**Background**

A regional parcel operator wants to send medical and spare-part cartons between depots and outlying sites that have a landing pad but no runway. It needs an electric fixed-wing cargo drone that takes off and lands vertically. The operator runs its own fleet, and its depots have hand tools and mechanics but no composite workshop. It needs about 60 aircraft a year. Cost matters in a middling way: it may cost more than a hobby-grade machine, but expensive tooling can't be spread over so few.

**Goals**

- Carry 15 kg of cartons in a clear space of at least 750 x 230 x 260 mm.
- Fly 50 km with full cargo and land with a fifth of the charge left.
- Cruise at 100 km/h or more.
- Fly empty or loaded, with cargo laid out differently on every trip, and no loose ballast.
- One person loads cargo and changes batteries by hand, without tools.
- Either half of the wing, and the tail, come off at the depot with hand tools.

**Constraints**

- Span under 3 m, to stay in the 3 m class of the SORA risk assessment.
- Take-off mass at most 60 kg.
- Parked and closed, it fits a storage bay 3 m long and 1.2 m high.
- 44.4 V nominal supply, to suit the depots' chargers; at most 8.9 kW in hover.
- Touches down at 1 m/s with full cargo without lasting damage.
- A stop control that can be reached at least 300 mm outside every rotor.
- If controlled flight is lost, it must still come down slowly, even with the main supply dead.
- Works in light rain and stands in full summer sun.

---

**What the numbers ask for**

I budget 37 kg ready to fly, so 52 kg with cargo. Airframes grow, so I size drives and structure for 57 kg, or 559 N. The load cases are hover at that weight, a 2.5 g pull-up, and touchdown at 1 m/s on only two wheels.

The span limit fixes the wing: 2,950 mm and 1.1 m². At 32 m/s and 52 kg it needs a lift coefficient of 510 / (627 x 1.1) = 0.74. It stalls near 25 m/s when heavy, so the lift rotors must carry it up to that speed.

**Separate drives for lifting and cruising**

Tilting the lift rotors forward would save two motors. But a rotor with 9.5 inch pitch at 4,300 rpm advances only 17 m/s, so it can't pull at 28 m/s without variable pitch. I use fixed lift rotors and two tractor propellers of 16 x 15 inch.

Four lift rotors with the same disc area would be 894 mm across, and losing one would end controlled hover. Six of 730 mm keep some chance. Four hang under two booms at y ±572 and two under pods at ±1,105. The outer discs end at 1,470, just inside the tips at 1,475.

Each lift rotor needs 559 / 6 = 93 N, for which I take 3.5 N m at 3,500 rpm. At 4,300 rpm it gives 93 x (4300/3500)² = 140 N, 1.5 times the weight in total. With one rotor lost and its opposite shut down, four give 560 N, which leaves nothing for control. So there is a parachute with its own cell and trigger.

In cruise each propeller pulls an estimated 29 N for 1.8 N m.

**Cargo under the wing, through the nose**

Cargo must sit near the balance point, so the bay lies under the wing. A belly hatch would have to be loaded through a gap of 260 mm. A side door would cut the walls that carry the tail. The nose hinges up 110° above a fixed chin instead, and a plywood tray slides out 610 mm on aluminium runners in nylon-lined rails.

With 15 kg on the drawn-out tray, a push of about 100 N on its tongue would lift the rear wheels. A folding leg under the tongue prevents that.

The nose weighs an estimated 1 kg at 0.45 m from its hinge, so it needs 4.4 N m to stay up. Two friction inserts give 6 N m.

**Balance without ballast**

Four packs of 2.29 kg ride above the cargo in one cassette that slides 175 mm in steps of 35. That shifts the balance point by 9.2 x 175 / 52 = 31 mm loaded, and about 43 mm empty. A fixed 1 kg steel plate in the chin sets the middle of the range. The allowed range is x 15 to 45, ahead of a neutral point at -2.

**Metal bones, formed skins**

Carbon sandwich shells would be lighter, but need laying up by hand and a composite shop to repair. Injection tools for shells this large don't pay at 60 a year. I vacuum-form ASA, 1.2 mm thick and 1.5 mm at the belly, and let aluminium carry the loads. Forming asks for draft and open halves, so every body is split in two. Most halves are bonded over printed PA12 strips; one half of each boom and pod is screwed on. Printed grids under the upper wing skins stop them buckling.

The main spar is a 20 x 30 x 1.4 box of 6061-T6 that slides over a 7075-T6 joiner. At 2.5 g, 428 N of lift acts 432 mm beyond the joiner's end: 185 N m. The lock bolt's holes leave about 880 mm³ of section modulus, so 210 MPa against a yield of about 240. This ignores help from the rear spar and relief from the booms' weight. Fatigue at those holes is still to be worked out, and may ask for a thicker wall.

The fuselage hangs from the joiners on two frames by eight M5 bolts. Flat frames, ribs and shelves are laser-cut, because they need no tooling. Only the motor mounts, the hinge arms and brackets, and the joiners' ends are milled.

**Landing on springs**

While the rotors still hold the weight, touchdown carries 57 x 1² / 2 = 28.5 J. If two wheels take it all, each front leg stores 14 J. A rolled leg of 8 mm 7075-T6 does so at about 780 N and 37 mm of travel, with 400 MPa at its root; the narrower rear leg reaches about 415, against a yield of 460. 6061-T6 would yield.

**Control surfaces**

An aileron of 612 x 65 mm at 32 m/s and full deflection needs about 627 x 0.040 x 0.065 x 0.4 = 0.65 N m. The 15 mm servos are rated 0.7 and peak at 2.2. Arm and horn are both 24 mm long, so the surface follows the servo one to one.

**Power and cables**

The packs join on a power board between the joiners, which feeds eight fused outlets and switches nothing. Each pack has its own power switch, which the stop button releases on the ground. Each motor has its own controller, close by in the boom or on a hatch under the wing. AWG10 wires carry 42 A per drive, and 10 mm² leads carry 75 A per pack. Plugs potted in the root ribs and tail bulkheads meet as the parts slide home.

**Building and servicing it**

Frames, stringers and shelves are joined into a skeleton and bonded into the lower shell. Then come rails, legs, tail, upper shell, joiners, boards and batteries. The wing frames slide on and get their lower skins, booms and pods. Harnesses are laid and tested before the upper skins close. Nose, blades and tray come last.

In service a wing half is held by one M4 screw, reached from below. The tail's four M5 screws are reached through the parachute's opening, so the parachute comes out first and its lid is sealed again.

**Check against the brief**

- Payload: 15 kg is the design load; to be tested in flight. Space: met, about 840 x 260 x 290 mm.
- Range: to be tested. 56 Ah less a fifth and 10 Ah of hover leaves 35 Ah; at about 67 A that is 31 minutes, or 60 km; at 57 kg, about 55 km.
- Speed: designed for 115 km/h; to be tested.
- Any layout without ballast: missed in part. 15 kg must have its centre between about x 10 and 220, and the middle of the cargo space is at about 40, so heavy cartons must go in the middle or ahead of it. Empty, with the cassette forward, it balances at 17, only 2 mm inside the limit. A larger tailplane and elevator, with a stronger servo, must widen the allowed range until any layout of the 15 kg balances; their sizes are still to be worked out. Their weight must be saved elsewhere in the airframe, because hover has no power to spare. In hover, before it flies off, the autopilot reads the balance from the lift rotors' speeds, and lands again if it is out of range. Loaded, the range of 30 mm shows as 510 x 0.030 / 0.572 = 27 N between the front and rear pairs; how finely that reads in wind is to be tested.
- Loading without tools: met, with wing knobs and plungers. Battery change: to be tried. Thumb screws and a plunger need no tools, but each pack must be tilted over the cassette's front flange with under 1 mm to spare below the boards' deck. Tolerances can use that up, so the flange must be made lower.
- Wing and tail removal: met with hand tools; the tail is the slower job.
- Span: met, 2,950 mm.
- Mass: 52 kg by budget. The pieces and wires as drawn come nearer to 57 kg, still under 60. To be weighed.
- Storage: met, 2,590 mm long over the rotor discs and 1,035 mm high.
- Supply: met, 44.4 V. Hover power: probably missed at 57 kg, and to be tested. 6 x 3.5 N m x 366.5 rad/s is 7.7 kW at the shafts, or 8.85 kW at 87% efficiency. The electronics take up to 4 x 0.3 A x 44.4 V = 0.05 kW more, which makes 8.90, the whole limit. The loss from the wing above the outer rotors comes on top, and has yet to be calculated, so weight must come off.
- Touchdown: the legs hold by calculation, 415 MPa against 460; the whole gear is to be drop-tested.
- Stop control: met, over 400 mm from the nearest disc.
- Slow descent: to be tested with the 60 kg parachute. The height it needs to open must be measured; for a failure lower down, another answer has to be found.
- Rain and sun: to be tested. The belly has drains and the controllers are sealed, but the motor bells are open below, so their windings and bearings must be sealed ones. Whether the skins, bonded at 50 °C, stay taut when the sun heats them further needs a calculation too.
- Cost: not costed; the pieces must be priced for 60 a year before release.

Some clearances are tight. The front discs pass about 24 mm from the nose, so hands at the latches are beside them and the rotors must be stopped first. With the stop button out, the packs stay live after a landing, so for now it must be pressed before anyone goes to the nose. Two latches must be added, which the autopilot clears once the rotors stand still. The packs then switch off the drive power, and it comes back only when the button on the tail is pressed and let out again. The propellers' tips pass 17 to 19 mm from the fuselage and the booms, and about 50 mm above the front discs, so blade flex needs testing.

The two power latches, the lower cassette flange, the sealed motors, the larger tail, its servo and the weight savings are not in the model that follows yet; release waits until they are built in and everything is tested.

design.py (build123d, millimetres) builds the pieces and their assembly, and ends with product, the parts list, where each made piece names the folder of its shop programs. Its other words: bodies: what moves as one, the first standing still; joins: how the copies of a body hold; joints: a tree, each at 0 in the pose drawn; stops: copies that meet at the end of a range; loops: pins that close a linkage; cables: drawn only; order: each copy with the way it comes from, and how far; show: about six seconds of the product at work; bends: pressed aside as the other moves; yearly: how many are made in a year; spec: the ratings, loads, sizes and flows of such a product; drives: what moves each axis; tools: tool points with their payload; balances: it walks, flies, swims or balances; harnesses: wires and cables with their ends, holds and runs, cut to length. Part 1 of 5:

FILE: design.py
"""Lift-and-cruise cargo drone: six lift rotors, two tractor propellers, a nose door and a sliding cargo tray.

x runs forward from the middle of the lift rotors, y to the left wing, z up from the floor.
Skins, frames and fairings are drawn on these stations and waterlines; all other pieces round their own origin.
"""
import contextlib
import functools
import math

from build123d import *


SIDES = (1, -1)  # left, right
UP, DOWN, FORE, AFT, LEFT, RIGHT = (0, 0, 1), (0, 0, -1), (1, 0, 0), (-1, 0, 0), (0, 1, 0), (0, -1, 0)
BASE = (Align.CENTER, Align.CENTER, Align.MIN)
CLEAR = {2.5: 2.9, 3: 3.4, 4: 4.5, 5: 5.5}  # ISO 273 clearance holes
PITCH = {2: 0.4, 2.5: 0.45, 3: 0.5, 4: 0.7, 5: 0.8, 8: 1.25, 12: 1.5}
INSERT_D, INSERT_L, COVER_INSERT_D, COVER_INSERT_L = 5, 8, 4, 6  # M4 and M3 heat-set inserts
M3_THREAD, M3_DRILL = 8, 11  # depths of a blind M3 hole
CASE_THREAD = 8  # depth of the tapped holes in bought cases

# Skins and stock
WALL, BELLY_WALL = 1.2, 1.5
PLY = 3
PRINT_WALL, THIN_WALL = 1.6, 0.85
STRIP_T, LAP, FLANGE_L = 1, 10, 25  # strips behind the seams, their lap on each shell, and the bonding flanges of bulkheads
BOND = 0.15  # glue line of methacrylate, which fills up to 1 mm; the fillet beside it is not drawn
RIM = 0.09  # half the glue line between two shells
ROOM = WALL + BOND  # from the outside of a skin to what is bonded in it
PAST, HULL_PAST = 1.5, 5  # a half body runs on past its parting by this much
LEAN = 0.035  # draft at a rim

# Fuselage: station, half width, crown, keel, widest line, fullness above and below
HULL = [
    (-790, 100, 636, 378, 495, 2.2, 2.2), (-660, 134, 653, 326, 495, 2.3, 2.4), (-490, 174, 685, 283, 495, 2.6, 2.9),
    (-330, 197, 724, 266, 495, 2.9, 3.1), (-200, 207, 741, 261, 495, 3, 3.1), (0, 212, 746, 260, 495, 3, 3.1),
    (180, 212, 749, 260, 495, 3, 3.1), (260, 211, 752, 261, 495, 3, 3.1), (360, 206, 748, 263, 495, 3, 3.1),
    (450, 197, 734, 268, 482, 2.9, 3.1), (545, 185, 708, 276, 467, 2.7, 3.1), (670, 159, 657, 291, 447, 2.5, 3),
    (772, 125, 591, 311, 432, 2.3, 2.7), (844, 88, 524, 337, 420, 2.2, 2.4), (891, 49, 464, 368, 413, 2.1, 2.2),
    (912, 6, 412, 408, 410, 2, 2),
]
TAIL_JOINT_X, NOSE_X, WATERLINE, NOSE_Z = HULL[0][0], HULL[-1][0], HULL[0][4], HULL[-1][4]
MOUTH_X, MOUTH_LEAN, CHIN_Z, CHIN_X, DOOR_GAP = 361, 20, 328, 835, 1.6
MOUTH = Plane((MOUTH_X, 0, WATERLINE), LEFT, Vector(FORE).rotate(Axis.Y, -MOUTH_LEAN))
CHIN = Plane.XY.offset(CHIN_Z)
NOSE_DROOP = math.degrees(math.atan2(WATERLINE - NOSE_Z, NOSE_X - MOUTH_X))
NOSE_PARTING = Plane((MOUTH_X, 0, WATERLINE), LEFT, Vector(UP).rotate(Axis.Y, NOSE_DROOP))
WING_OPENING = [(179, 0), (178, 40), (176, 80), (168, 110), (150, 135), (130, 148), (100, 156), (50, 160), (0, 161), (-60, 160),
                (-120, 158), (-170, 155), (-220, 144), (-280, 110), (-307, 80), (-324, 41), (-329, 0)]
LID_X, LID_L, LID_W, LID_LIP = -622, 280, 124, 4  # parachute lid
BRIDLE_W, BRIDLE_T, BRIDLE_SLOT, THIMBLE_T = 12, 2, (-70, 54), 4  # aramid webbing, and its slot in the wing root
BRIDLE_COVER_X, BRIDLE_COVER_W = (-497, -215, 64), 22
DRAIN_D, DRAIN_X = 5, (-478, -376, -99, 37, 125, 216, 386)  # in the keel, at the lowest place of each bay
SIDE_STRIP_X, NOSE_STRIP_X = (-725, -350, 25, 350), (375, 745)

# Wing: span station, leading edge, trailing edge, thickness, camber, depth of the root fillet, rise of the tip
WING_ROWS = [
    (0, 180, -335, 47, 7, 44, 0), (18, 180, -335, 47, 7, 44, 0), (80, 180, -318, 47, 7, 44, 0), (150, 180, -274, 47, 7, 38, 0), (190, 180, -257, 47, 7, 11, 0),
    (230, 180, -252, 47, 7, 0, 0), (430, 180, -252, 47, 7, 0, 0), (600, 177, -244, 46, 7, 0, 0), (870, 162, -218, 43, 7, 0, 0),
    (1135, 129, -186, 39, 7, 0, 0), (1263, 96, -172, 32, 7, 0, 0), (1350, 62, -167, 27, 7, 0, 0), (1403, 28, -172, 21, 5, 0, 3),
    (1437, -20, -178, 15, 3, 0, 8), (1457, -80, -183, 10, 2, 0, 13), (1470, -148, -188, 5, 1, 0, 18), (1475, -178, -190, 3, 0, 0, 20),
]
INCIDENCE, CHORD_Z = 2.5, 744
WING = Pos(0, 0, CHORD_Z) * Rot(0, -INCIDENCE, 0)
ROOT_Y, TIP_Y, HALF_SPAN, PANEL_GAP, EDGE = 230, 1350, WING_ROWS[-1][0], 0.6, 1.6  # EDGE: half a trailing edge
LENS, LIGHT_Z = [(-8, 1440), (-36, 1421), (-138, 1450), (-150, 1480), (-8, 1480)], 9.5
PITOT_X, PITOT_Y, PITOT_Z, PITOT_D, PITOT_L, PITOT_SHANK = 66, 1392, 6, 5, 85, 10

# Spars: station, height of the middle, width, depth
MAIN_SPAR, REAR_SPAR, SPAR_WALL, SPAR_END = (35, 752, 20, 30), (-85, 744.5, 15, 15), 1.4, 1125
# The joiners' ends are milled to 0.6 under the spars' bores; a film of epoxy shim, cast on the waxed joiner, takes up what play is left
MAIN_JOINER, REAR_JOINER, JOINER_END, JOINER_NOSE, JOINER_SKIM = (17, 27, 2.5), (12, 12, 2), 470, 10, 0.2  # width, depth, wall
SPAR_FOOT = MAIN_SPAR[1] - MAIN_SPAR[3] / 2
JOINER_FOOT, REAR_JOINER_TOP = MAIN_SPAR[1] - MAIN_JOINER[1] / 2, REAR_SPAR[1] + REAR_JOINER[1] / 2
WING_BOLT_Y, LOCK_BOLT_Y, SLEEVE_D = (116, 133), 452, 8
CENTRE_RIB_Y, RIBS, RIB_Y = 225.5, ("Root", "Nacelle", "Boom", "Middle", "Pod", "Tip"), (234, 420, 645, 860, 1046, 1200)
STRONG_RIB = 6  # the ribs that take the booms' torque
GRID_X, GRID_PITCH, GRID_H = range(-145, 100, 40), 48, 6  # stringers and formers under the upper skin
TIP_SPAR, TIP_SPAR_Y, TIP_SPAR_Z = (6, 17), (1050, 1350), 5
TONGUE_X, TONGUE_Z = (155, 221), (-14, 22)  # of the rib that carries a nacelle
# Plugs that meet as a panel or the tail goes home: width, height, length of each half, length that goes in
POWER_PLUG, SIGNAL_PLUG = (21, 10, 19, 10), (28, 7, 14, 6)  # XT90 and 2 x 9 pins at 3 mm
ROOT_PLUGS = {"propeller": (122, 3), "front rotor": (-3, 6.5), "outer rotor": (-28, 6.5), "rear rotor": (-53, 6.5), "signals": (152, 2)}
# Plugged holes in the upper skin; those over the outriggers' bolts are moved onto the spars
ACCESS_D, PEEP_HOLES = 10, ((-95, 765), (-85, 1245))
CLEAT = ((-86, 38), (152, 178), (680, 712))  # along, across and up
POWER_X, CRUISE_X, SIGNAL_X = -28, 78, (118, 118, 105, 90, 78, 50)  # cable ways through the ribs

# Booms and pods: station, keel, crown, half width, widest line
BOOM_ROWS = [
    (0, 554, 631, 34, 592), (390, 553, 628, 34, 590), (450, 547, 627, 36, 584), (485, 528, 625, 41, 567), (515, 501, 624, 49, 545),
    (545, 486, 622, 55, 531), (572, 483, 620, 57, 528), (600, 486, 617, 55, 531), (630, 503, 612, 47, 545), (660, 527, 605, 36, 561),
    (700, 544, 591, 23, 565), (728, 555, 576, 11, 565), (740, 561, 569, 3, 565),
]
POD_ROWS = [
    (-170, 605, 613, 3, 609), (-152, 596, 622, 13, 609), (-115, 583, 634, 27, 605), (-85, 562, 642, 40, 594), (-50, 540, 647, 52, 582),
    (-8, 533, 649, 57, 578), (35, 540, 648, 53, 582), (70, 561, 646, 42, 594), (105, 579, 641, 31, 605), (140, 589, 629, 21, 607),
    (160, 597, 618, 11, 607), (170, 603, 611, 3, 607),
]
# Pylons: waterline, trailing edge, leading edge, half width, station of the widest place
BOOM_PYLON = [(604, -225, 268, 26, 50), (624, -196, 242, 24, 50), (642, -178, 220, 20, 50), (665, -168, 207, 18, 50), (700, -162, 195, 18, 50), (722, -162, 184, 19, 50), (750, -170, 166, 24, 50)]
POD_PYLON = [(612, -146, 146, 29, 10), (640, -134, 123, 25, 10), (665, -124, 109, 18, 10), (692, -122, 104, 17, 10), (718, -126, 108, 18, 10), (750, -138, 120, 24, 10)]
BOOM_Y, POD_Y, ROTOR_X, POD_X = 572, 1105, 572, -8
BOOM_TOP, POD_TOP = 700, 718  # where the saddles begin
BOOM_MOTOR_Z, POD_MOTOR_Z, BELL_DEPTH = 550, 600, 33  # the motors' mounting faces, and the bells' rims under them
BEAM_W, BEAM_H, BEAM_END, POD_BEAM_H, POST_D = 20, 30, 602, 8, 16
MOUNT_D, MOUNT_T, MOUNT_H, MOUNT_RIB, MOUNT_BOLTS = 62, 4, 18, (52, 16), 36
BOOM_BEAM_Z, POD_BEAM_Z = BOOM_MOTOR_Z + MOUNT_H, POD_MOTOR_Z + MOUNT_H
BOOM_FORMER_X, POD_FORMER_X, BOOM_WAY_Z = 430, -66, 610
BOOM_COVER_X, POD_COVER_X, POD_COVER_Z = (-390, -140, 140, 390), (10, 62), 692  # the screws of the left shells
VENT_D, VENT_X = 8, {"Boom": (-300, -285, -270, -255, 255, 270, 285, 300), "Pod": (85, 100, 115, 130)}  # air inlets underneath
BOOM_CAP_X, BOOM_CAP_D, BOOM_CAP_HOLE = 582, 34, 24

# Drives
LIFT_D, LIFT_H, LIFT_PCD, HUB_PCD, PILOT_D = 92, 40, 50, 23, 10
HUB_D, HUB_H, CLAMP_D, CLAMP_T = 40, 14, 36, 3
# Blades: radius, chord, angle, thickness
LIFT_BLADE = [(16, 22, 0, 11), (48, 44, 15, 8), (90, 68, 23, 6), (150, 62, 14.5, 5), (220, 50, 10, 4), (290, 38, 7.5, 3), (345, 28, 6.5, 2.4), (365, 18, 6, 1.6)]
CRUISE_BLADE = [(11, 16, 46, 10), (42, 24, 50, 7), (75, 35, 39, 5), (115, 33, 28, 4), (160, 24, 21, 3), (200, 10, 17, 1.5)]
CRUISE_Y, CRUISE_Z, FIREWALL_X, FIREWALL_T, FIREWALL_D, NACELLE_SEAT = 378, 757, 234, 8, 72, 77.2
CRUISE_D, CRUISE_H, CRUISE_PCD, ADAPTER_PCD, CRUISE_SOCKET = 77, 29, 40, 44, 26
MOTOR_BASE, MOTOR_BOSS, BEARING = 7, 10, (15, 24, 5)  # bearings 6802
MOTOR_VENT_D, MOTOR_VENT_INSET = 7, 9
NACELLE = [(0, 39), (-30, 40), (-70, 38), (-115, 32), (-155, 24), (-182, 16)]  # ahead of the firewall, radius
ADAPTER_D, ADAPTER_T, ADAPTER_BOSS, ADAPTER_SEAT, STUD_D, ADAPTER_L = 78, 3, 26, 17, 8, 46
PROP_HUB_D, PROP_HUB_H = 30, 18
SPINNER = [(0, 38.5), (25, 36.5), (55, 30), (80, 21), (93, 13), (97, 6)]  # ahead of the back plate, radius
ESC_L, ESC_W, ESC_H, ESC_BOLTS, ESC_X = 76, 32, 15, 60, 330
HATCHES = {"propeller": (67, 0), "outer rotor": (POWER_X, 3)}  # under the wing: station and rib bay
HATCH_L, HATCH_W, HATCH_T, HATCH_BOLTS, HATCH_GAP = 160, 42, 2, 148, 0.5

# Tail
TAIL_ROWS = [
    (-1653, 538, 562, 5, 550), (-1560, 533, 581, 19, 556), (-1450, 528, 596, 29, 562), (-1320, 523, 606, 36, 565),
    (-1185, 501, 609, 45, 555), (-1037, 459, 615, 61, 537), (-900, 417, 626, 80, 516), (-790, 378, 636, 100, 495),
]
FIN_ROWS = [
    (552, -1330, -1646, 43, 0, 0, 0), (585, -1336, -1645, 42, 0, 0, 0), (612, -1354, -1643, 31, 0, 0, 0), (640, -1358, -1641, 30, 0, 0, 0),
    (722, -1363, -1637, 29, 0, 0, 0), (833, -1375, -1631, 27, 0, 0, 0),
    (913, -1399, -1627, 24, 0, 0, 0), (981, -1441, -1623, 18, 0, 0, 0), (1020, -1487, -1621, 11, 0, 0, 0), (1035, -1535, -1620, 4, 0, 0, 0),
]
TAILPLANE_ROWS = [
    (0, -1340, -1576, 27, 0, 0, 0), (60, -1341, -1573, 27, 0, 0, 0), (220, -1347, -1560, 23, 0, 0, 0), (330, -1356, -1547, 20, 0, 0, 0),
    (400, -1378, -1533, 15, 0, 0, 0), (435, -1412, -1521, 10, 0, 0, 0), (452, -1470, -1512, 4, 0, 0, 0),
]
TAILPLANE_Z, TAIL_SPAR_D, TAIL_SPAR_X, TAIL_SPAR_END, FIN_SPAR_X, FIN_SPAR_Z = 508, 12, -1408, 330, -1472, (545, 930)
FIN_CAP_Z, TAIL_CAP_X = 1026, -1649
TAIL_SCREW_X, TAIL_WIRE_X, TAIL_SEAT, CRADLE_Z = (-1382, -1424), -1448, (-1490, -1345, 535), 574
TAIL_SCREWS, TAIL_SCREW_SEAT = [(x, y) for x in TAIL_SCREW_X for y in (-11, 11)], -5
TAIL_RIB_Y, FIN_RIB_Z, TAIL_FORMER_X = 250, 860, -1080
TAIL_BOLTS, TAIL_BOSS, TAIL_BOSS_FLOOR = [(y, z) for y in (-55, 55) for z in (421, 590)], 16, 6

# Control surfaces
AILERON_ENDS, AILERON_LIFT, AILERON_DROOP = ((-161, 690), (-116, 1300)), 4, 3.5
AILERON_L = round(math.dist(*AILERON_ENDS))
ELEVATOR_X, ELEVATOR_Y, ELEVATOR_L = -1500, 34, 340
RUDDER_X, RUDDER_Z, RUDDER_L = -1570, 614, 350
ROD_D, HINGE_T, HORN_T, HORN_R, LINK_L, PIN_D, PIN_THREAD, END_PLAY, COVE = 4, 3, 2, 24, 48, 3, 2, 0.2, 5
SERVO_L, SERVO_W, SERVO_H, SERVO_X, SERVO_LUGS = 35.5, 15, 30, 38, 42  # 15 mm servo
ARM_Z = 2 * (HORN_T + END_PLAY)
SERVO_WINDOW, SERVO_LIP = (52, 42), 5
HORN_TAIL = 34  # bonded to the rib in the root of its surface
COVE_WEB_X, SURFACE_RIB = 14.5, 10  # from the hinge to the front of the web that shuts the wing; the ribs in a surface

# Frames: station of the rear face
FRAME_T, FRAME_BAND, RAIL_LIP, EAR_Y, EAR_Z, EAR_FILLET = 2, 18, 7, (108, 151), (672, 690, 712), 15
FLOOR_SLOT_Y, FLOOR_SLOT_Z, FLOOR_SLOT, STRINGER_H, STRINGER_NOTCH = 46, 304, (80, 32), 17, 5
CLINCH_D, CLINCH_SHANK, HATCH_NUT_D, HATCH_NUT_SHANK = 7.9, 5.4, 6.3, 4.2  # M4 and M3 self-clinching nuts
DOOR_FRAME_X, DOOR_FRAME_T, BAY_WALL_X = 206, 4, -472
MAIN_FRAME_X, MAIN_FRAME_T = MAIN_SPAR[0] + MAIN_JOINER[0] / 2, 3
REAR_FRAME_X = REAR_SPAR[0] - REAR_JOINER[0] / 2 - FRAME_T

# Landing gear: station, middle of the leg's foot, width at top and foot, wheel diameter
FRONT_GEAR, REAR_GEAR = (405, 336, 49, 38, 54), (-395, 311, 44, 26, 34)
LEG_T, LEG_R, LEG_TOP, LEG_ROOT, LEG_BOLT_Y, LEG_TOE = 8, 245, 320, 6, (16, 60), 9
GEAR_BEAM, GEAR_BEAM_END, GEAR_BOLT_Y, DOUBLER = (50, 20, 2), 139, 125, (44, 140, 3)
CHEEK_PITCH, CHEEK_HALF, CHEEK_FOOT, CHEEK_GAP = GEAR_BEAM[0] + FRAME_T, 156, (132, 314), 0.6  # from a gear frame to its cheek, half width, lower corner, gap to the belly
LEG_SLOTS = ((147, 34), (132, 36))  # middle and width across, front and rear; the legs flex in them up to their yield
WHEEL_W, WHEEL_HUB_W, WHEEL_HUB_D, WHEEL_SPACER = 14, 16, 10, 10
# Spats: station from the axle, keel, crown, half width, widest line
FRONT_SPAT = [(-110, 39, 45, 3, 42), (-80, 28, 53, 12, 41), (-40, 16, 60, 19, 37), (0, 11, 62, 21, 35), (35, 14, 57, 19, 34), (58, 23, 46, 11, 34), (67, 31, 37, 3, 34)]
REAR_SPAT = [(-62, 21, 27, 3, 24), (-42, 14, 34, 11, 24), (-20, 8, 40, 18, 23), (0, 6, 42, 20, 22), (20, 8, 39, 18, 22), (37, 14, 31, 10, 22), (44, 19, 25, 3, 22)]

# Nose hinge and latches
HINGE_X, HINGE_Z, HINGE_Y, NOSE_OPEN = 240, 737, 60, 110
ARM_T, ARM_W, ARM_R, ARM_START, ARM_FOOT, ARM_SCREWS = 8, 9, 44, -130, -5, (62, 112)
PAD_RIB_X, PAD_RIB_W, PAD_RIB_H = 470, 16, 9
BRACKET_H, BRACKET_LUG, BRACKET_W, BRACKET_FOOT, BRACKET_SCREWS = 17, 14, 40, 6, (22, 34)
FRICTION_D, FRICTION_SHAFT, KNURL, STOP_D, STOP_PRESS = 12, 6, 0.08, 5, 0.025
STOP_X = (ARM_W + STOP_D) / 2 / math.sin(math.radians(-ARM_START - NOSE_OPEN))
MOUTH_BAND, SEAL_BAND, SEAL_T, SEAL_SHUT = 9, 6.5, 4, 2.8
CHIN_SEAL_BAND, CHIN_SEAL_T = 12, 2.5
LATCH_X, LATCH_Z, CUP_D, CUP_Y, CUP_FLOOR, LATCH_D, CAM_R, CAM_W, CAM_T, KEEPER_T = 585, 368, 40, 155, 3, 14, 26, 10, 5, 6
CAM_PAST = 5  # degrees that a shut cam stands past centre under its hook

# Tray and rails
TRAY_X, TRAY_OUT, TRAY_T, TRAY_Z = 225, 610, 4, 357.8  # rear edge as drawn, travel to shut, plate, its underside
TRAY_EDGE = [(0, 144), (865, 144), (1035, 110), (1125, 76), (1185, 26)]
RUNNER, RUNNER_WALL, RUNNER_PITCH, RUNNER_HOLE = 15, 1.2, 20, 6
TRAY_HALF, RUNNER_L = TRAY_EDGE[0][1], TRAY_EDGE[1][0]
RAIL_X, RAIL_Y, RAIL_Z, RAIL_W, RAIL_H, RAIL_WALL, LINER_T = (-425, 545), 147, 340, 14, 25, 1.5, 1.15
TRAY_LEG_X, TRAY_LEG_Y, TRAY_LEG_BAR, TRAY_LEG_L, TRAY_LEG_DROP, HEEL, RUNG_X, RUNG_D = 975, 95, 14, 334, 9, 16, (120, 290), 8
TRAY_LEG_SWING = 100  # past upright; the foot meets the floor once gear and tray have sunk 19 mm under the load
CATCH_X, CATCH_Y, CATCH_BLOCK = 505, -140, (36, 20, 6)  # the plunger that stops the tray as it comes out
LASHING_HOLES, LASHING_D = ((850, 122), (1020, 102)), 8
LUG_L, LUG_H, LUG_SCREWS = 36, 8, 27
TRAY_PLUNGER, CASSETTE_PLUNGER = (12, 17, 6, 8, 25), (8, 8, 5, 5, 18)  # index plungers: thread, its length, pin, travel, knob
LOCK_X = 1120
# Cartons: station of the rear face on the tray, underside above the plate, length, width, height
CARTONS = {"Rear carton": (5, 0, 225, 256, 210), "Small carton": (113, 210, 110, 236, 78), "Flat carton": (253, 0, 322, 256, 88),
           "Upright carton": (252, 88, 159, 256, 198), "Low carton": (583, 0, 258, 256, 98), "Large carton": (589, 98, 258, 260, 192)}
STRAP_X, STRAP_W = 563, 16

# Batteries
PACK_L, PACK_W, PACK_H, PACK_X, PACK_Y = 440, 52, 52, 60, (91.5, 27, -27, -91.5)  # the hinge arms swing between the packs
PACK_SOCKET, SOCKET_NOSE, SOCKET_BOLTS, CONTACT_Z = (24, 44, 36), (8, 34, 18), 24, 23  # a pack's blind-mate socket
THUMB_Z, THUMB_L, DIMPLE, GUIDE_L = 8.5, 20, 3, 300
LEAD_GRIP, LEAD_SADDLE = 24, (9, 14, 16)  # the leads are tied down behind their sockets
CASSETTE_Z, CASSETTE_T, CASSETTE_R, CASSETTE_HALF, CASSETTE_LIP = 655, 1.2, 1.5, 120.5, 131.5
CASSETTE_X = (PACK_X - PACK_L / 2 - PACK_SOCKET[0] - LEAD_GRIP, PACK_X + PACK_L / 2 + SOCKET_NOSE[0] + 2)
FLANGE_H, FLANGE_HALF = 15.5, 106
TRIM_TRAVEL, TRIM_STEP = 175, 35  # the cassette is set along its rails to balance the aircraft
TRIM_WEIGHT, TRIM_WEIGHT_T, TRIM_BOLTS = ((685, 80), (790, 36)), 12, [(730, -38), (730, 38)]  # stations and half widths, in the chin
CASSETTE_STOP, CASSETTE_LOCK, LOCK_BLOCK, LOCK_BLOCK_BOLTS = (190, 130), (228, -127, 669), (28, 26, 8), 18
TOP_RAIL_X, TOP_RAIL_Y, TOP_RAIL_Z, TOP_RAIL_W, TOP_RAIL_H, TOP_RAIL_SLOT = (-165, 376), 124, 687, 11, 8, (8, 2)

# Boards and sensors
DECK_Z, DECK_T, DECK_X, DECK_HALF, HANGER_Y, HANGER_W, STANDOFF_H = 714, 1.2, (-166, 176), 92, 82, 12, 8
BOARD_Z = DECK_Z + STANDOFF_H
POWER_BOARD, AVIONICS_BOARD = (-27, 100, 180, 2.4), (114, 116, 180, 1.6)  # station, length, width, thickness
POWER_HOLES = [(x, y) for x in (-45, 45) for y in (-42, 42)]
AVIONICS_HOLES = [(x, y) for x in (-53, 53) for y in (-85, 85)]
AUTOPILOT_X, AUTOPILOT = 4, (38, 38, 22)
PACK_SOCKET_Y, OUTLET_X, LEAD_TIE_X = (36, 12, -12, -36), (36, 12, -12, -36), -156  # outlets: cruise, front, outer, rear
CHUTE, CHUTE_SHELF_Z, CHUTE_SHELF_T, CHUTE_BOLTS, TAB_W, TAB_Y = (210, 92, 112), 510, 6, (208, 54), 20, 32
CHUTE_FOOT = 6
AERIAL_SHELF_Z, AERIAL_X, AERIAL_Y, RADIO_Y, RADIO_Z, RANGER_Z = 655, -425, 62, -75, 440, 312
SENSOR_W, SENSOR_L, SENSOR_GAP, LATCH_SENSOR_RISE = 12, 22, 2.5, 16
BUSH, BUSH_D, TAIL_WAY_Z, CHUTE_WAY_Z = (142, 703), 8, 498, 560
STOP_BUTTON_X, STOP_BUTTON_HOLE = -1170, 16.2  # on the tail cone, 400 clear of the rotor discs


# ---------------------------------------------------------------- lofted surfaces

def row_at(rows, s):
    """The row at station s, on smooth curves that pass through the given rows and never overshoot them."""
    k = max(0, min(len(rows) - 2, sum(r[0] <= s for r in rows) - 1))
    step = rows[k + 1][0] - rows[k][0]
    t, out = (s - rows[k][0]) / step, []
    for i in range(1, len(rows[0])):
        rates = [(rows[j + 1][i] - rows[j][i]) / (rows[j + 1][0] - rows[j][0]) for j in (max(k - 1, 0), k, min(k + 1, len(rows) - 2))]
        p, q = (2 * a * b / (a + b) if a * b > 0 else 0 for a, b in zip(rates, rates[1:]))
        out.append((1 + 2 * t) * (1 - t) ** 2 * rows[k][i] + t * (1 - t) ** 2 * step * p + t * t * (3 - 2 * t) * rows[k + 1][i] + t * t * (t - 1) * step * q)
    return out


def rows_of(rows):
    return functools.cache(functools.partial(row_at, rows))


def oval(low, high, depth, mid, t, fullness=2, past=PAST):
    """Point t (0 to 1) of half an oval that runs from high over its depth to low."""
    c, s = math.cos(math.pi * t), math.sin(math.pi * t)
    r = (abs(c) ** fullness + abs(s) ** fullness) ** (-1 / fullness)
    rise = (depth + past) * s * r
    return mid + ((high - mid if c > 0 else mid - low) - LEAN * rise) * c * r, rise - past


def foil_height(row, f, side):
    """Height of a NACA four-digit section over its chord plane (side 1) or under it (-1), at the share f of the chord."""
    thick, camber, fillet_depth = row[2:5]
    half = 5 * thick * (0.2969 * math.sqrt(f) - 0.126 * f - 0.3516 * f ** 2 + 0.2843 * f ** 3 - 0.1036 * f ** 4) + EDGE * f
    return half + side * camber * (1 - ((f - 0.4) / (0.4 if f < 0.4 else 0.6)) ** 2) + (side < 0) * fillet_depth * (1 - (2 * f - 1) ** 4)


def hull(side):
    section = rows_of(HULL)

    @functools.cache
    def point(x, t):
        half, crown, keel, mid, above, below = section(x)
        y, rise = oval(-half, half, crown - mid if side > 0 else mid - keel, 0, t, above if side > 0 else below, HULL_PAST)
        return Vector(x, side * y, mid + side * rise)
    point.thicker = (BELLY_WALL - WALL) * (side < 0)
    return point


def spindle(rows, side, both_ways=False, past=PAST):
    section = rows_of(rows)

    @functools.cache
    def point(x, t):
        z, y = oval(*section(abs(x) if both_ways else x), t if side < 0 else 1 - t, 2.2, past)
        return Vector(x, side * y, z)
    return point


def tail_cone(side):
    return spindle(TAIL_ROWS, side, past=PAST + 1)


def pylon(rows, side, past=PAST):
    section = rows_of(rows)

    @functools.cache
    def point(z, t):
        x, y = oval(*section(z), t if side > 0 else 1 - t, 2, past)
        return Vector(x, side * y, z)
    return point


def foil(rows, side, upright=False, past=PAST):
    section = rows_of(rows)

    @functools.cache
    def point(s, t):
        row = section(abs(s))
        f = t * t * (1.5 - 0.5 * t)
        x, h = row[0] + (row[1] - row[0]) * f, side * (foil_height(row, f, side) - past * (1 - t) ** 12) + row[5]
        return Vector(x, h, s) if upright else Vector(x, s, h)
    point.inward = side * (1 if upright else -1)
    point.down = Vector(0, -side, 0) if upright else Vector(0, 0, -side)
    return point


def under(surface, s, t, depth):
    """The point of section s that lies depth under the surface."""
    here = surface(s, t)
    if not depth:
        return here
    along, around = surface(s + 0.2, t) - surface(s - 0.2, t), surface(s, min(t + 0.002, 1)) - surface(s, max(t - 0.002, 0))
    axis = Vector(*(float(abs(v - s) < 1e-9 and abs(w - 0.4) < 1e-9) for v, w in zip(here, along)))
    inward = axis.cross(around).normalized() * getattr(surface, "inward", 1)
    return here + inward * (depth + getattr(surface, "thicker", 0)) * min(math.hypot(1, along.dot(inward) / 0.4), 4)


def solve(rising, low, high):
    """Where a rising function passes zero."""
    for _ in range(22):
        mid = (low + high) / 2
        low, high = (low, mid) if rising(mid) > 0 else (mid, high)
    return low


def seat_on(surface, s, x=None, t=0.5):
    """The plane that touches section s of a surface from outside, at station x or else at its point t."""
    t = t if x is None else solve(lambda u: x - surface(s, u).X, 0.1, 0.9)
    normal = (surface(s, t + 0.005) - surface(s, t - 0.005)).cross(surface(s + 2, t) - surface(s - 2, t))
    return Plane(surface(s, t), z_dir=normal * normal.dot(surface(s, t) - under(surface, s, t, 1)))


def stations(surface, first, last, count):
    """Stations for a loft, closer together where the surface bends."""
    fine = [first + (last - first) * (1 - math.cos(math.pi * k / 300)) / 2 for k in range(301)]
    lines = [[surface(s, t) for s in fine] for t in (0, 0.5, 1)]
    steps = [[b - a for a, b in zip(line, line[1:])] for line in lines]
    turns = [0, *(max(line[k].get_angle(line[k + 1]) for line in steps) for k in range(299))]
    run = [0]
    for k in range(300):
        near = turns[max(k - 8, 0):k + 9]
        run.append(run[-1] + max(line[k].length for line in steps) + 1.5 * sum(near) / len(near))
    return [first, *(row_at(list(zip(run, fine)), run[-1] * k / (count - 1))[0] for k in range(1, count - 1)), last]


def lofted(sections, flank=None):
    """The solid inside a smooth loft through rows of points, shut by a strip from rim to rim and by two flat ends."""
    skin = Face.make_surface_from_array_of_points(sections, tol=0.03, min_deg=3, max_deg=3)
    middle = sections[len(sections) // 2]
    rims, ends = ([skin.edges().sort_by_distance(p)[0] for p in pair] for pair in ((middle[-1], middle[0]), (sections[0][len(middle) // 2], sections[-1][len(middle) // 2])))
    rims = [rim if rim.is_forward else rim.reversed() for rim in rims]
    if flank:  # a blunt trailing edge
        rims.insert(1, rims[0].translate(flank))
    strips = [Face.make_surface_from_curves(a, b) for a, b in zip(rims, rims[1:])]
    along = Axis((0, 0, 0), (sections[0][8] - sections[0][0]).cross(sections[0][4] - sections[0][0]))
    caps = [Face(Wire([ShapeList(ends).sort_by(along)[k], *(strip.edges().sort_by(along)[k] for strip in strips)])) for k in (0, -1)]
    return Solid(Shell([skin, *strips, *caps]))


def arch(surface, s, depth, count=40):
    """Points from rim to rim, depth under the section at station s. In an aerofoil they stop as far short of the trailing edge."""
    end = 1
    if hasattr(surface, "down") and depth > 0:
        end -= (surface(s, 1).X + depth - under(surface, s, 1, depth).X) / (1.5 * (surface(s, 0) - surface(s, 1)).length)
    return [under(surface, s, end * k / count, depth) for k in range(count + 1)]


def half_body(surface, first, last, count, depth=0):
    """The solid that lies depth under one half of a surface, from station first to last."""
    down = getattr(surface, "down", None)
    return lofted([arch(surface, s, depth) for s in stations(surface, first, last, 3 * count)], down and down * (EDGE + PAST - depth) - Vector(0.3, 0, 0))


def whole_section(kind, rows, s, depth):
    """Points all round the section at station s, from the trailing edge or the keel."""
    a, b = (arch(kind(rows, side, past=0), s, depth, 30) for side in (SIDES[::-1] if kind is pylon else SIDES))
    return [*a[:0:-1], (a[0] + b[0]) / 2, *b[1:]] if kind is foil else [*a[1:-1], (a[-1] + b[0]) / 2, *b[1:-1]]


def whole_body(kind, rows, first, last, count, depth=0):
    return lofted([whole_section(kind, rows, s, depth) for s in stations(kind(rows, 1, past=0), first, last, 3 * count)])


def wing_prism(y, gap, width=120):
    """The wing's section at y, a gap larger, as a straight piece of wing across the centre line."""
    points = whole_section(foil, WING_ROWS, y, -gap)
    face = Face(Wire([Edge.make_spline(points), Edge.make_line(points[-1], points[0])]))
    return WING * Pos(0, -y - width / 2, 0) * Solid.extrude(face, (0, width, 0))


# ---------------------------------------------------------------- features

def at(point, z_dir, x_dir=None):
    return Plane(point, x_dir=x_dir, z_dir=z_dir).location


def rod(start, way, d, length, mode=Mode.ADD):
    add(Solid.make_cylinder(d / 2, length, Plane(start, z_dir=way)), mode=mode)


def bore(start, way, d, length):
    rod(start, way, d, length, Mode.SUBTRACT)


def bores(holes):
    if holes:
        add([Solid.make_cylinder(d / 2, length, Plane(start, z_dir=way)) for start, way, d, length in holes], mode=Mode.SUBTRACT)


def blind_m3(start, way):
    bore(start, way, 3, M3_THREAD)
    bore(start, way, 3 - PITCH[3], M3_DRILL)


def block(xs, ys, zs, mode=Mode.ADD):
    add(Solid.make_box(*(abs(b - a) for a, b in (xs, ys, zs)), Plane((min(xs), min(ys), min(zs)))), mode=mode)


def circle_of(diameter, start=45, count=4):
    return [(diameter / 2 * math.cos(a), diameter / 2 * math.sin(a)) for a in (math.radians(start + 360 * k / count) for k in range(count))]


def facing(plane, offset=0, way=1):
    return Plane(plane.origin + plane.z_dir * offset, plane.x_dir, plane.z_dir * way)


def plate(sketch, thickness, centred=False):
    with BuildPart() as part:
        extrude(sketch, thickness / 2 if centred else thickness, dir=UP, both=centred)
    return part.part


def mirrored(piece):
    with BuildPart() as part:
        mirror(piece, Plane.XZ)
    return part.part


def shell(outside, room, trims, windows=(), holes=()):
    """A formed skin: the outer body cut back to its trim planes, less the room inside, the routed windows and the drilled holes."""
    with BuildPart() as part:
        add(outside)
        for plane in trims:
            split(bisect_by=plane, keep=Keep.BOTTOM)
        for solid in room:
            add(solid, mode=Mode.SUBTRACT)
        for face in windows:
            extrude(face, 1000, both=True, mode=Mode.SUBTRACT)
        bores(holes)
    return part.part


# ---------------------------------------------------------------- hinge lines
# On a hinge line x points forward, y away from the horn, and z along the hinge; "out" is the sign of z toward the tip.

def aileron_line(side):
    (x0, y0), (x1, y1) = AILERON_ENDS
    return at((x0, side * y0, AILERON_LIFT), (-side * (x1 - x0), y0 - y1, 0), (y1 - y0, -side * (x1 - x0), 0))


def elevator_line(side):
    return at((ELEVATOR_X, side * ELEVATOR_Y, 0), RIGHT, FORE)


RUDDER_LINE = at((RUDDER_X, 0, RUDDER_Z), DOWN, FORE)
TAILPLANE = Pos(0, 0, TAILPLANE_Z)


def hinge_windows(line, out, length, servo):
    """The cut-out for a control surface, and the window through which its servo is changed."""
    with BuildSketch(Plane(line * Plane.XZ.location)) as windows:
        with Locations((COVE - 60, out * length / 2)):
            RectangleRounded(120, length + 2, 1.6)
        if servo:
            with Locations((SERVO_X + 1, out * (ARM_Z - 2 + SERVO_WINDOW[1] / 2))):
                RectangleRounded(*SERVO_WINDOW, 3)
    return list(windows.sketch.faces())


# ---------------------------------------------------------------- skins
# Each *_form gives the outer body, the rooms inside it, the trim planes (facing the scrap), the windows and the holes.

def wing_opening(grow):
    with BuildSketch() as opening:
        with BuildLine():
            half = [Vector(x, y) + (Vector(x, y) - Vector(max(-170, min(x, 60)), 0)).normalized() * grow for x, y in WING_OPENING]
            Spline(*half, tangents=(LEFT, RIGHT))
            mirror(about=Plane.XZ)
        make_face()
    return opening.sketch.face()


def lid_outline(grow):
    with BuildSketch() as outline:
        with Locations((LID_X, 0)):
            Ellipse(LID_L / 2 + grow, LID_W / 2 + grow)
    return outline.sketch.face()


def stop_button_place():
    return seat_on(tail_cone(1), STOP_BUTTON_X)


def cover_seats(kind):
    if kind == "Boom":
        return [Plane(spindle(BOOM_ROWS, 1, True)(x, 0.5), FORE, LEFT) for x in BOOM_COVER_X]
    return [seat_on(pylon(POD_PYLON, 1, PAST + 1), POD_COVER_Z, x) for x in POD_COVER_X]


def access_seats(hand):
    return [seat_on(foil(WING_ROWS, 1), hand * y, x) for x, y in [(spar[0] + 1, y) for spar in (MAIN_SPAR, REAR_SPAR) for y in (BOOM_Y, POD_Y)] + list(PEEP_HOLES)]


def boom_cap_seat(end):
    behind, crown, ahead = (row_at(BOOM_ROWS, BOOM_CAP_X + d)[1] for d in (-10, 0, 10))
    return Plane((end * BOOM_CAP_X, 0, crown), z_dir=(end * (behind - ahead), 0, 20))


def hatch_seat(hand, x, bay):
    """The outer face of a hatch under the wing: x points to the tip and z inward."""
    seat = seat_on(foil(WING_ROWS, -1), hand * (RIB_Y[bay] + RIB_Y[bay + 1]) / 2, x)
    return Plane(seat.origin, Vector(hand, 0, 0).cross(seat.z_dir), -seat.z_dir)


def holes_in(seats, d):
    return [(seat.origin + seat.z_dir * 2, -seat.z_dir, d, 10) for seat in seats]


def fuselage_upper_form():
    return (half_body(hull(1), TAIL_JOINT_X - 6, MOUTH_X + 12, 26), [half_body(hull(1), TAIL_JOINT_X - 6, MOUTH_X + 12, 26, WALL)],
            [facing(Plane.XY, WATERLINE + RIM, -1), facing(Plane.YZ, TAIL_JOINT_X + BOND, -1), MOUTH], [wing_opening(1.5), lid_outline(-LID_LIP)], [])


def fuselage_lower_form():
    with BuildSketch() as windows:
        for gear, (y, width) in zip((FRONT_GEAR, REAR_GEAR), LEG_SLOTS):
            with Locations(*((gear[0], side * y) for side in SIDES)):
                RectangleRounded(gear[2] + 6, width, 5.5)
        with Locations((BAY_WALL_X + PLY + 11, 0)):  # the rangefinder looks through here, and the bay's air leaves
            RectangleRounded(18, 38, 5.5)
    return (half_body(hull(-1), TAIL_JOINT_X - 6, CHIN_X, 33), [half_body(hull(-1), TAIL_JOINT_X - 6, CHIN_X + 2, 33, WALL)],
            [facing(Plane.XY, WATERLINE - RIM), facing(Plane.YZ, TAIL_JOINT_X + BOND, -1)], list(windows.sketch.faces()), [((x, 0, 0), UP, DRAIN_D, CHIN_Z) for x in DRAIN_X])


def over_chin(grow=0):
    """What the nose door takes of the lower shell: all ahead of the mouth and above the chin."""
    with BuildPart() as part:
        block((0, 1500), (-900, 900), (CHIN_Z + grow, 900))
        split(bisect_by=facing(MOUTH, grow))
    return part.part


def nose_form(side):
    first = 255 if side > 0 else MOUTH_X - 12
    trims = [facing(NOSE_PARTING, side * RIM, -side), facing(MOUTH, DOOR_GAP, -1)] + [facing(CHIN, DOOR_GAP, -1)] * (side < 0)
    holes = [((LATCH_X, s * 190, LATCH_Z), (0, -s, 0), CUP_D, 36) for s in SIDES if side < 0]
    return half_body(hull(side), first, NOSE_X, 26), [half_body(hull(side), first, NOSE_X - WALL, 26, WALL)], trims, [], holes


def tail_form(side):
    cone, fin, end, top = tail_cone(side), foil(FIN_ROWS, side, upright=True), TAIL_ROWS[0][0], FIN_CAP_Z + 3
    with BuildSketch(Plane.XZ) as seat:
        with Locations(((TAIL_SEAT[0] + TAIL_SEAT[1]) / 2, TAIL_SEAT[2] - 20)):
            RectangleRounded(TAIL_SEAT[1] - TAIL_SEAT[0], 40, 3.5)
    return (half_body(cone, end, TAIL_JOINT_X + 6, 22).fuse(half_body(fin, FIN_ROWS[0][0], top, 20)),
            [half_body(cone, end, TAIL_JOINT_X + 6, 22, WALL), half_body(fin, FIN_ROWS[0][0], top, 20, WALL)],
            [facing(Plane.XZ, -side * RIM, side), facing(Plane.YZ, TAIL_JOINT_X - PANEL_GAP), facing(Plane.YZ, TAIL_CAP_X, -1), facing(Plane.XY, FIN_CAP_Z)],
            hinge_windows(RUDDER_LINE, -1, RUDDER_L, side > 0) + [seat.sketch.face()], holes_in([stop_button_place()] * (side > 0), STOP_BUTTON_HOLE))


def tailplane_form(side):
    surface, tip = foil(TAILPLANE_ROWS, side), TAILPLANE_ROWS[-1][0]
    windows = [w for s in SIDES for w in hinge_windows(elevator_line(s), -s, ELEVATOR_L, side < 0 < s)]
    holes = [((x, y, side * 16), (0, 0, -side), d, 10) for x, y, d in [(*screw, 5 if side > 0 else 9.5) for screw in TAIL_SCREWS] + [(TAIL_WIRE_X, 0, 12)] * (side > 0)]
    return half_body(surface, -tip, tip, 41), [half_body(surface, WALL - tip, tip - WALL, 41, WALL)], [facing(Plane.XY, side * RIM / 2, -side)], windows, holes


def wing_root_form(side):
    surface = foil(WING_ROWS, side)
    trims = [facing(Plane.XY, side * RIM, -side), *(facing(Plane.XZ, s * ROOT_Y, s) for s in SIDES)]
    with BuildSketch() as slot:
        with Locations((sum(BRIDLE_SLOT) / 2, 0)):
            RectangleRounded(BRIDLE_SLOT[1] - BRIDLE_SLOT[0], BRIDLE_W + 2, 4)
    return half_body(surface, -ROOT_Y - 6, ROOT_Y + 6, 23), [half_body(surface, -ROOT_Y - 6, ROOT_Y + 6, 23, WALL)], trims, [slot.sketch.face() if side > 0 else wing_opening(-5)], []


def wing_form(side, hand):
    """The upper (side 1) or lower skin of the left (hand 1) or right wing panel."""
    surface, ends = foil(WING_ROWS, side), sorted((hand * (ROOT_Y - 2), hand * (TIP_Y + 2)))
    trims = [facing(Plane.XY, side * RIM, -side), facing(Plane.XZ, -hand * (ROOT_Y + PANEL_GAP), hand), facing(Plane.XZ, -hand * TIP_Y, -hand)]
    with BuildSketch() as ways:  # for posts and cables, under the nacelle and the saddles
        with Locations((175, hand * CRUISE_Y)):
            RectangleRounded(44, 36, 5)
        for y, front in ((BOOM_Y, 125), (POD_Y, 50)) * (side < 0):
            with Locations(((front + REAR_SPAR[0] - 13) / 2, hand * y)):
                SlotOverall(front - REAR_SPAR[0] + 13, 22)
        for hatch in list(HATCHES.values()) * (side < 0):
            with Locations(tuple(hatch_seat(hand, *hatch).origin)[:2]):
                RectangleRounded(HATCH_W + 2 * HATCH_GAP, HATCH_L + 2 * HATCH_GAP, 6 + HATCH_GAP)
    holes = [((MAIN_SPAR[0] - 1, hand * LOCK_BOLT_Y, -30), UP, 11, 20)] * (side < 0)  # for the panel's lock bolt; it also drains the wing
    holes += [(seat.origin + Vector(0, 0, 3), DOWN, ACCESS_D, 8) for seat in access_seats(hand) * (side > 0)]
    windows = hinge_windows(aileron_line(hand), -hand, AILERON_L, side < 0) + list(ways.sketch.faces())
    return half_body(surface, *ends, 22), [half_body(surface, *ends, 22, WALL)], trims, windows, holes


def cover_holes(kind, rows):
    body = spindle(rows, 1, rows[0][0] == 0)
    return holes_in(cover_seats(kind), CLEAR[3]) + holes_in([seat_on(body, x, t=0.2) for x in VENT_X[kind]], VENT_D)


def fairing_form(kind, rows, pylon_rows, motor_z, top, side):
    """One half of a boom or pod with its pylon. The left half is a cover, screwed on over the drives; the motors draw air in through its vents."""
    both_ways = rows[0][0] == 0
    body, strut, last = spindle(rows, side, both_ways), pylon(pylon_rows, side, PAST + 1), rows[-1][0]
    first, count = (-last, 75) if both_ways else (rows[0][0], 27)
    holes = cover_holes(kind, rows) if side > 0 else []
    holes += holes_in([boom_cap_seat(end) for end in SIDES * both_ways], BOOM_CAP_HOLE)
    return (half_body(body, first, last, count).fuse(half_body(strut, pylon_rows[0][0], top + 4, 9)),
            [half_body(body, first + WALL, last - WALL, count, WALL), half_body(strut, pylon_rows[0][0], top + 4, 9, WALL)],
            [facing(Plane.XZ, -side * RIM, side), facing(Plane.XY, top), facing(Plane.XY, motor_z - BELL_DEPTH, -1)], [], holes)


def boom_form(side):
    return fairing_form("Boom", BOOM_ROWS, BOOM_PYLON, BOOM_MOTOR_Z, BOOM_TOP, side)


def pod_form(side):
    return fairing_form("Pod", POD_ROWS, POD_PYLON, POD_MOTOR_Z, POD_TOP, side)


def make_fuselage_upper_shell():
    return shell(*fuselage_upper_form())


def make_fuselage_lower_shell():
    with BuildPart() as part:
        add(shell(*fuselage_lower_form()))
        add(over_chin(), mode=Mode.SUBTRACT)
    return part.part


def make_nose_upper_shell():
    return shell(*nose_form(1))


def make_nose_lower_shell():
    return shell(*nose_form(-1))


def make_tail_left_shell():
    servo_window = hinge_windows(RUDDER_LINE, -1, RUDDER_L, True)[1:]
    return shell(mirrored(make_tail_right_shell()), [], [], servo_window, holes_in([stop_button_place()], STOP_BUTTON_HOLE))


@functools.cache
def make_tail_right_shell():
    return shell(*tail_form(-1))


def make_tailplane_upper_skin():
    return shell(*tailplane_form(1))


def make_tailplane_lower_skin():
    return shell(*tailplane_form(-1))


def make_wing_root_upper_skin():
    return shell(*wing_root_form(1))


def make_wing_root_lower_skin():
    return shell(*wing_root_form(-1))


@functools.cache
def make_left_wing_upper_skin():
    return shell(*wing_form(1, 1))


@functools.cache
def make_left_wing_lower_skin():
    return shell(*wing_form(-1, 1))


def make_right_wing_upper_skin():
    return mirrored(make_left_wing_upper_skin())


def make_right_wing_lower_skin():
    return mirrored(make_left_wing_lower_skin())


def make_boom_left_shell():
    return shell(mirrored(make_boom_right_shell()), [], [], holes=cover_holes("Boom", BOOM_ROWS))


@functools.cache
def make_boom_right_shell():
    return shell(*boom_form(-1))


def make_pod_left_shell():
    return shell(mirrored(make_pod_right_shell()), [], [], holes=cover_holes("Pod", POD_ROWS))


@functools.cache
def make_pod_right_shell():
    return shell(*pod_form(-1))


# ---------------------------------------------------------------- printed fairings and fittings

TIP_SPAR_X = (WING.inverse() * Pos(MAIN_SPAR[0] - (MAIN_SPAR[2] + TIP_SPAR[0]) / 2 - BOND, 0, CHORD_Z + TIP_SPAR_Z + 1.5)).position.X  # against the main spar's rear face


@functools.cache
def tip_body():
    return whole_body(foil, WING_ROWS, TIP_Y + 0.3, HALF_SPAN, 12)


def lens_outline(grow):
    with BuildSketch() as outline:
        Polygon(*LENS[::-1], align=None)
        if grow:
            offset(amount=grow, kind=Kind.INTERSECTION)
    return outline.sketch


@functools.cache
def make_left_wing_tip():
    room, spigot, lens = whole_body(foil, WING_ROWS, TIP_Y + 3, LENS[1][1] - 3, 8, WALL), foil_outline(WING_ROWS, TIP_Y), lens_outline(0.1)
    with BuildPart() as part:
        add(tip_body())
        extrude(lens, 40, both=True, mode=Mode.SUBTRACT)
        rod((-5, PITOT_Y, PITOT_Z), FORE, PITOT_SHANK + 7, PITOT_X + 5)
        add(room, mode=Mode.SUBTRACT)
        extrude(Plane.XZ.offset(-TIP_Y - 1) * spigot, 13, dir=RIGHT)
        with BuildSketch(Plane.XZ.offset(-TIP_Y)):
            with Locations((-32, 7)):
                Ellipse(68, 9.5)
        extrude(amount=14, both=True, mode=Mode.SUBTRACT)
        with Locations((TIP_SPAR_X, TIP_Y - 6, TIP_SPAR_Z)):
            Box(TIP_SPAR[0] + 0.3, 13, TIP_SPAR[1] + 0.3, (0, INCIDENCE, 0), mode=Mode.SUBTRACT)
        bore((PITOT_X, PITOT_Y, PITOT_Z), AFT, PITOT_SHANK + 0.2, 52)
        block((-80, -42), (LENS[1][1] - 8, LENS[2][1]), (LIGHT_Z - 4, LIGHT_Z + 4), Mode.SUBTRACT)
    return part.part


def make_right_wing_tip():
    return mirrored(make_left_wing_tip())


@functools.cache
def make_left_tip_lens():
    lens = lens_outline(0)
    with BuildPart() as part:
        add(tip_body())
        extrude(lens, 40, both=True, mode=Mode.INTERSECT)
    return part.part


def make_right_tip_lens():
    return mirrored(make_left_tip_lens())

def make_pitot_cover():
    with BuildPart() as part:
        with BuildSketch(Plane.XZ) as fork:
            Polygon((0, 8), (0, -8), (48, -9), (74, -32), (102, -32), (84, -17), (84, -8), (108, -3), (88, 8), align=None)
            fillet(fork.vertices().filter_by(lambda v: v.X > 1), 2.5)
        extrude(amount=6.5, both=True)
        fillet(part.edges().filter_by(lambda e: abs(e.center().Y) > 6 and e.center().X > 1), 2)
        bore((0, 0, 0), FORE, PITOT_D + 0.3, PITOT_L + 3)
    return part.part


def make_nacelle():
    wing, seat = Pos(-FIREWALL_X, 0, -CRUISE_Z) * wing_prism(CRUISE_Y, BOND), FIREWALL_D / 2 + 0.15
    with BuildPart() as part:
        with BuildSketch():
            with BuildLine():
                outer = Spline(*NACELLE)
                inner = Spline(*((min(x, -FIREWALL_T - 5), r - 2) for x, r in NACELLE))
                Polyline(outer @ 0, (0, seat), (-FIREWALL_T, seat), (-FIREWALL_T, seat - 2), (-FIREWALL_T - 2, seat - 2), inner @ 0)
                Line(outer @ 1, inner @ 1)
            make_face()
        revolve(axis=Axis.X)
        block((-46, -12), (-2.8, 2.8), (-39, 39))  # a web that is bonded over the motor rib's tongue
        with Locations(Pos(-FIREWALL_X, 0, -CRUISE_Z) * WING * Pos(sum(TONGUE_X) / 2, 0, sum(TONGUE_Z) / 2)):
            Box(TONGUE_X[1] - TONGUE_X[0] + 6, FRAME_T + 2 * BOND, TONGUE_Z[1] - TONGUE_Z[0] + 2 * BOND, mode=Mode.SUBTRACT)
        with BuildSketch():  # the motor's air leaves underneath
            with Locations(*((-36, side * 15) for side in SIDES)):
                SlotOverall(28, 9)
        extrude(amount=-FIREWALL_D, mode=Mode.SUBTRACT)
        add(wing, mode=Mode.SUBTRACT)
        for y, z in circle_of(NACELLE_SEAT):  # the firewall's screws
            bore((-FIREWALL_T / 2, y, z), (0, -y, -z), CLEAR[3], 5)
            bore((-FIREWALL_T / 2, y, z), (0, y, z), 6.2, 5)
    return part.part


def make_spinner():
    tip, boss = SPINNER[-1][0], ADAPTER_L - ADAPTER_T
    with BuildPart() as part:
        with BuildSketch(Plane.YZ):
            with BuildLine():
                outer = Spline(*((r, z) for z, r in SPINNER))
                inner = Spline(*((r - 1.8, z) for z, r in SPINNER[:-2]), (6, tip - 3))
                Polyline(outer @ 1, (4, tip), (4, boss + 4), (CLEAR[4] / 2, boss + 4), (CLEAR[4] / 2, boss), (6, boss), inner @ 1)
                Line(outer @ 0, inner @ 0)
            make_face()
        revolve(axis=Axis.Z)
        with BuildSketch(Plane.YZ):
            RectangleRounded(25, 72, 8)
        extrude(amount=ADAPTER_D, both=True, mode=Mode.SUBTRACT)
    return part.part


def saddle(rows, foot, y):
    """The fairing between a pylon and the wing. It is bonded to the posts and the right shell, and comes off the wing with them."""
    top = rows[-1][0]
    outside, wing = whole_body(pylon, rows, foot + 2 * RIM, top, 5), wing_prism(y - rows[-1][3], RIM)
    with BuildPart() as room:
        add(whole_body(pylon, rows, foot - 1, top, 5, PRINT_WALL))
        for x in POST_X:
            block((x - POST_D / 2 - 3, x + POST_D / 2 + 3), (-40, 40), (foot - 2, foot + 6), Mode.SUBTRACT)
    with BuildPart() as part:
        add(outside)
        add(wing, mode=Mode.SUBTRACT)
        split(bisect_by=Plane(WING), keep=Keep.BOTTOM)
        add(room.part, mode=Mode.SUBTRACT)
        for x in POST_X:
            bore((x, 0, foot), UP, POST_D + 0.2, 7)
    return part.part


def make_boom_saddle():
    return saddle(BOOM_PYLON, BOOM_TOP, BOOM_Y)


def make_pod_saddle():
    return saddle(POD_PYLON, POD_TOP, POD_Y)


def make_parachute_lid():
    """It drops into the opening and lies on the shell with a thin lip; the bridle leaves through a notch in front."""
    outside, seat, room = (half_body(hull(1), LID_X - LID_L / 2 - more, LID_X + LID_L / 2 + more, 8, depth) for more, depth in ((15, -WALL), (17, -0.1), (19, WALL)))
    top, plug = (Pos(0, 0, WATERLINE + 50) * lid_outline(grow) for grow in (0, -LID_LIP - 0.4))
    with BuildPart() as rebate:
        add(seat)
        extrude(plug, 250, dir=UP, mode=Mode.SUBTRACT)
    with BuildPart() as part:
        extrude(top, 250, dir=UP)
        add(outside, mode=Mode.INTERSECT)
        add(room, mode=Mode.SUBTRACT)
        add(rebate.part, mode=Mode.SUBTRACT)
        block((BRIDLE_COVER_X[0] - 0.3, 0), (-BRIDLE_COVER_W / 2 - 0.3, BRIDLE_COVER_W / 2 + 0.3), (WATERLINE, 900), Mode.SUBTRACT)
    return part.part


def spine(lift, ramp=True, short=0):
    """Points lift above the centre line, along the fuselage and then the wing. With a ramp, the first rise to meet the trailing edge."""
    top = foil(WING_ROWS, 1)
    front = solve(lambda t: BRIDLE_COVER_X[2] - short - top(0, t).X, 0.1, 0.9)
    wing = [(WING * Pos(top(0, 1 + (front - 1) * k / 8))).position for k in range(9)]
    first, last = BRIDLE_COVER_X[0] + short, wing[0].X - 1
    step = (wing[0].Z - row_at(HULL, last)[1]) * ramp
    back = [(x, row_at(HULL, x)[1] + step * ((x - first) / (last - first)) ** 3 + lift) for x in (first + (last - first) * k / 8 for k in range(9))]
    return back, [(p.X, p.Z + lift) for p in wing]


@functools.cache
def bridle_cover():
    """A flat tunnel over the bridle. It lies on silicone, and the opening canopy peels it off."""
    with BuildPart() as part:
        for low, high, short, width, mode in ((0.1, BRIDLE_T + 1.3, 0, BRIDLE_COVER_W, Mode.ADD), (-1, BRIDLE_T + 0.3, 3, BRIDLE_W + 1, Mode.SUBTRACT)):
            with BuildSketch(Plane.XZ):
                with BuildLine():
                    back, wing, back_top, wing_top = (Spline(*points) for points in (*spine(low, False, short), *spine(high, True, short)))
                    for start, end in ((back @ 1, wing @ 0), (wing @ 1, wing_top @ 1), (wing_top @ 0, back_top @ 1), (back_top @ 0, back @ 0)):
                        Line(start, end)
                make_face()
            extrude(amount=width / 2, both=True, mode=mode)
    return part.part


def bridle_cover_half(keep):
    whole = bridle_cover()
    with BuildPart() as part:
        add(whole)
        split(bisect_by=Plane.YZ.offset(BRIDLE_COVER_X[1]), keep=keep)
    return part.part


def make_rear_bridle_cover():
    return bridle_cover_half(Keep.BOTTOM)


def make_front_bridle_cover():
    return bridle_cover_half(Keep.TOP)


def make_bridle_thimble():
    """A spool on the main joiner, over the centre of gravity, that keeps the webbing off its corners."""
    with BuildPart() as part:
        for wall, first, last in ((THIMBLE_T, -8, 8), (THIMBLE_T + 3, -10, -8), (THIMBLE_T + 3, 8, 10)):
            with BuildSketch(Plane.XZ.offset(first)):
                RectangleRounded(MAIN_JOINER[0] + 2 * wall, MAIN_JOINER[1] + 2 * wall, wall + 4)
                Rectangle(MAIN_JOINER[0] + 2 * BOND, MAIN_JOINER[1] + 2 * BOND, mode=Mode.SUBTRACT)
            extrude(amount=last - first)
    return part.part


def joiner_nose(width, depth, wall):
    """It leads a spar onto its joiner."""
    with BuildPart() as part:
        with BuildSketch(Plane.YZ):
            Rectangle(width - 2 * JOINER_SKIM, depth - 2 * JOINER_SKIM)
        extrude(amount=JOINER_NOSE, taper=15)
        with BuildSketch(Plane.YZ):
            RectangleRounded(width - 2 * (wall + BOND), depth - 2 * (wall + BOND), 1)
        extrude(amount=-JOINER_NOSE)
    return part.part


def make_main_joiner_nose():
    return joiner_nose(*MAIN_JOINER)


def make_rear_joiner_nose():
    return joiner_nose(*REAR_JOINER)


def make_boom_cap():
    """It covers the hole through which a motor mount is inspected."""
    outside, seat = (whole_body(spindle, BOOM_ROWS, BOOM_CAP_X - more, BOOM_CAP_X + more, 4, -lift) for more, lift in ((25, STRIP_T), (27, 0.1)))
    with BuildPart() as part:
        with Locations(boom_cap_seat(1)):
            Cylinder(BOOM_CAP_D / 2, 24)
        add(outside, mode=Mode.INTERSECT)
        add(seat, mode=Mode.SUBTRACT)
    return part.part


def servo_cover(surface, line, out, start):
    """It lies over a servo's window and leaves a slot for the arm."""
    outside, seat = (half_body(surface, start - more, start + SERVO_WINDOW[1] + 2 * more, 3, -lift) for more, lift in ((10, PRINT_WALL + 0.1), (12, 0.1)))
    with BuildPart() as part:
        with BuildSketch(Plane(line * Plane.XZ.location)):
            with Locations((SERVO_X + 1, out * (ARM_Z + 4 + SERVO_WINDOW[1] / 2))):
                RectangleRounded(SERVO_WINDOW[0] + 2 * SERVO_LIP, SERVO_WINDOW[1], SERVO_LIP)
        extrude(amount=40)
        add(outside, mode=Mode.INTERSECT)
        add(seat, mode=Mode.SUBTRACT)
    return part.part


@functools.cache
def make_left_aileron_servo_cover():
    return servo_cover(foil(WING_ROWS, -1), aileron_line(1), -1, AILERON_ENDS[0][1])


def make_right_aileron_servo_cover():
    return mirrored(make_left_aileron_servo_cover())


def make_elevator_servo_cover():
    return servo_cover(foil(TAILPLANE_ROWS, -1), elevator_line(1), -1, ELEVATOR_Y)


def make_rudder_servo_cover():
    return servo_cover(foil(FIN_ROWS, 1, upright=True), RUDDER_LINE, -1, RUDDER_Z)


@functools.cache
def make_left_root_cleat():
    """It bridges the seam between wing root and fuselage from inside, and passes thrust and drag from one to the other."""
    room = half_body(hull(1), CLEAT[0][0] - 5, CLEAT[0][1] + 5, 4, ROOM)
    wing = WING * half_body(foil(WING_ROWS, -1), CLEAT[1][0] - 5, CLEAT[1][1] + 5, 4, -BOND)
    with BuildPart() as part:
        block(*CLEAT)
        add(room, mode=Mode.INTERSECT)
        add(wing, mode=Mode.SUBTRACT)
    return part.part


def make_right_root_cleat():
    return mirrored(make_left_root_cleat())


def deck_hanger(joiner):
    """A collar that is bonded round a joiner, with a boss down to the board deck."""
    width, depth, drop = joiner[0] + 2 * BOND, joiner[1] + 2 * BOND, JOINER_FOOT + joiner[1] / 2 - DECK_Z - DECK_T
    with BuildPart() as part:
        Box(HANGER_W, HANGER_W, drop, align=BASE)
        with Locations((0, 0, drop)):
            Box(width + 5, HANGER_W, depth + 5)
            Box(width, HANGER_W, depth, mode=Mode.SUBTRACT)
        bore((0, 0, 0), UP, INSERT_D, INSERT_L + 2)
    return part.part


def make_front_deck_hanger():
    return deck_hanger(MAIN_JOINER)
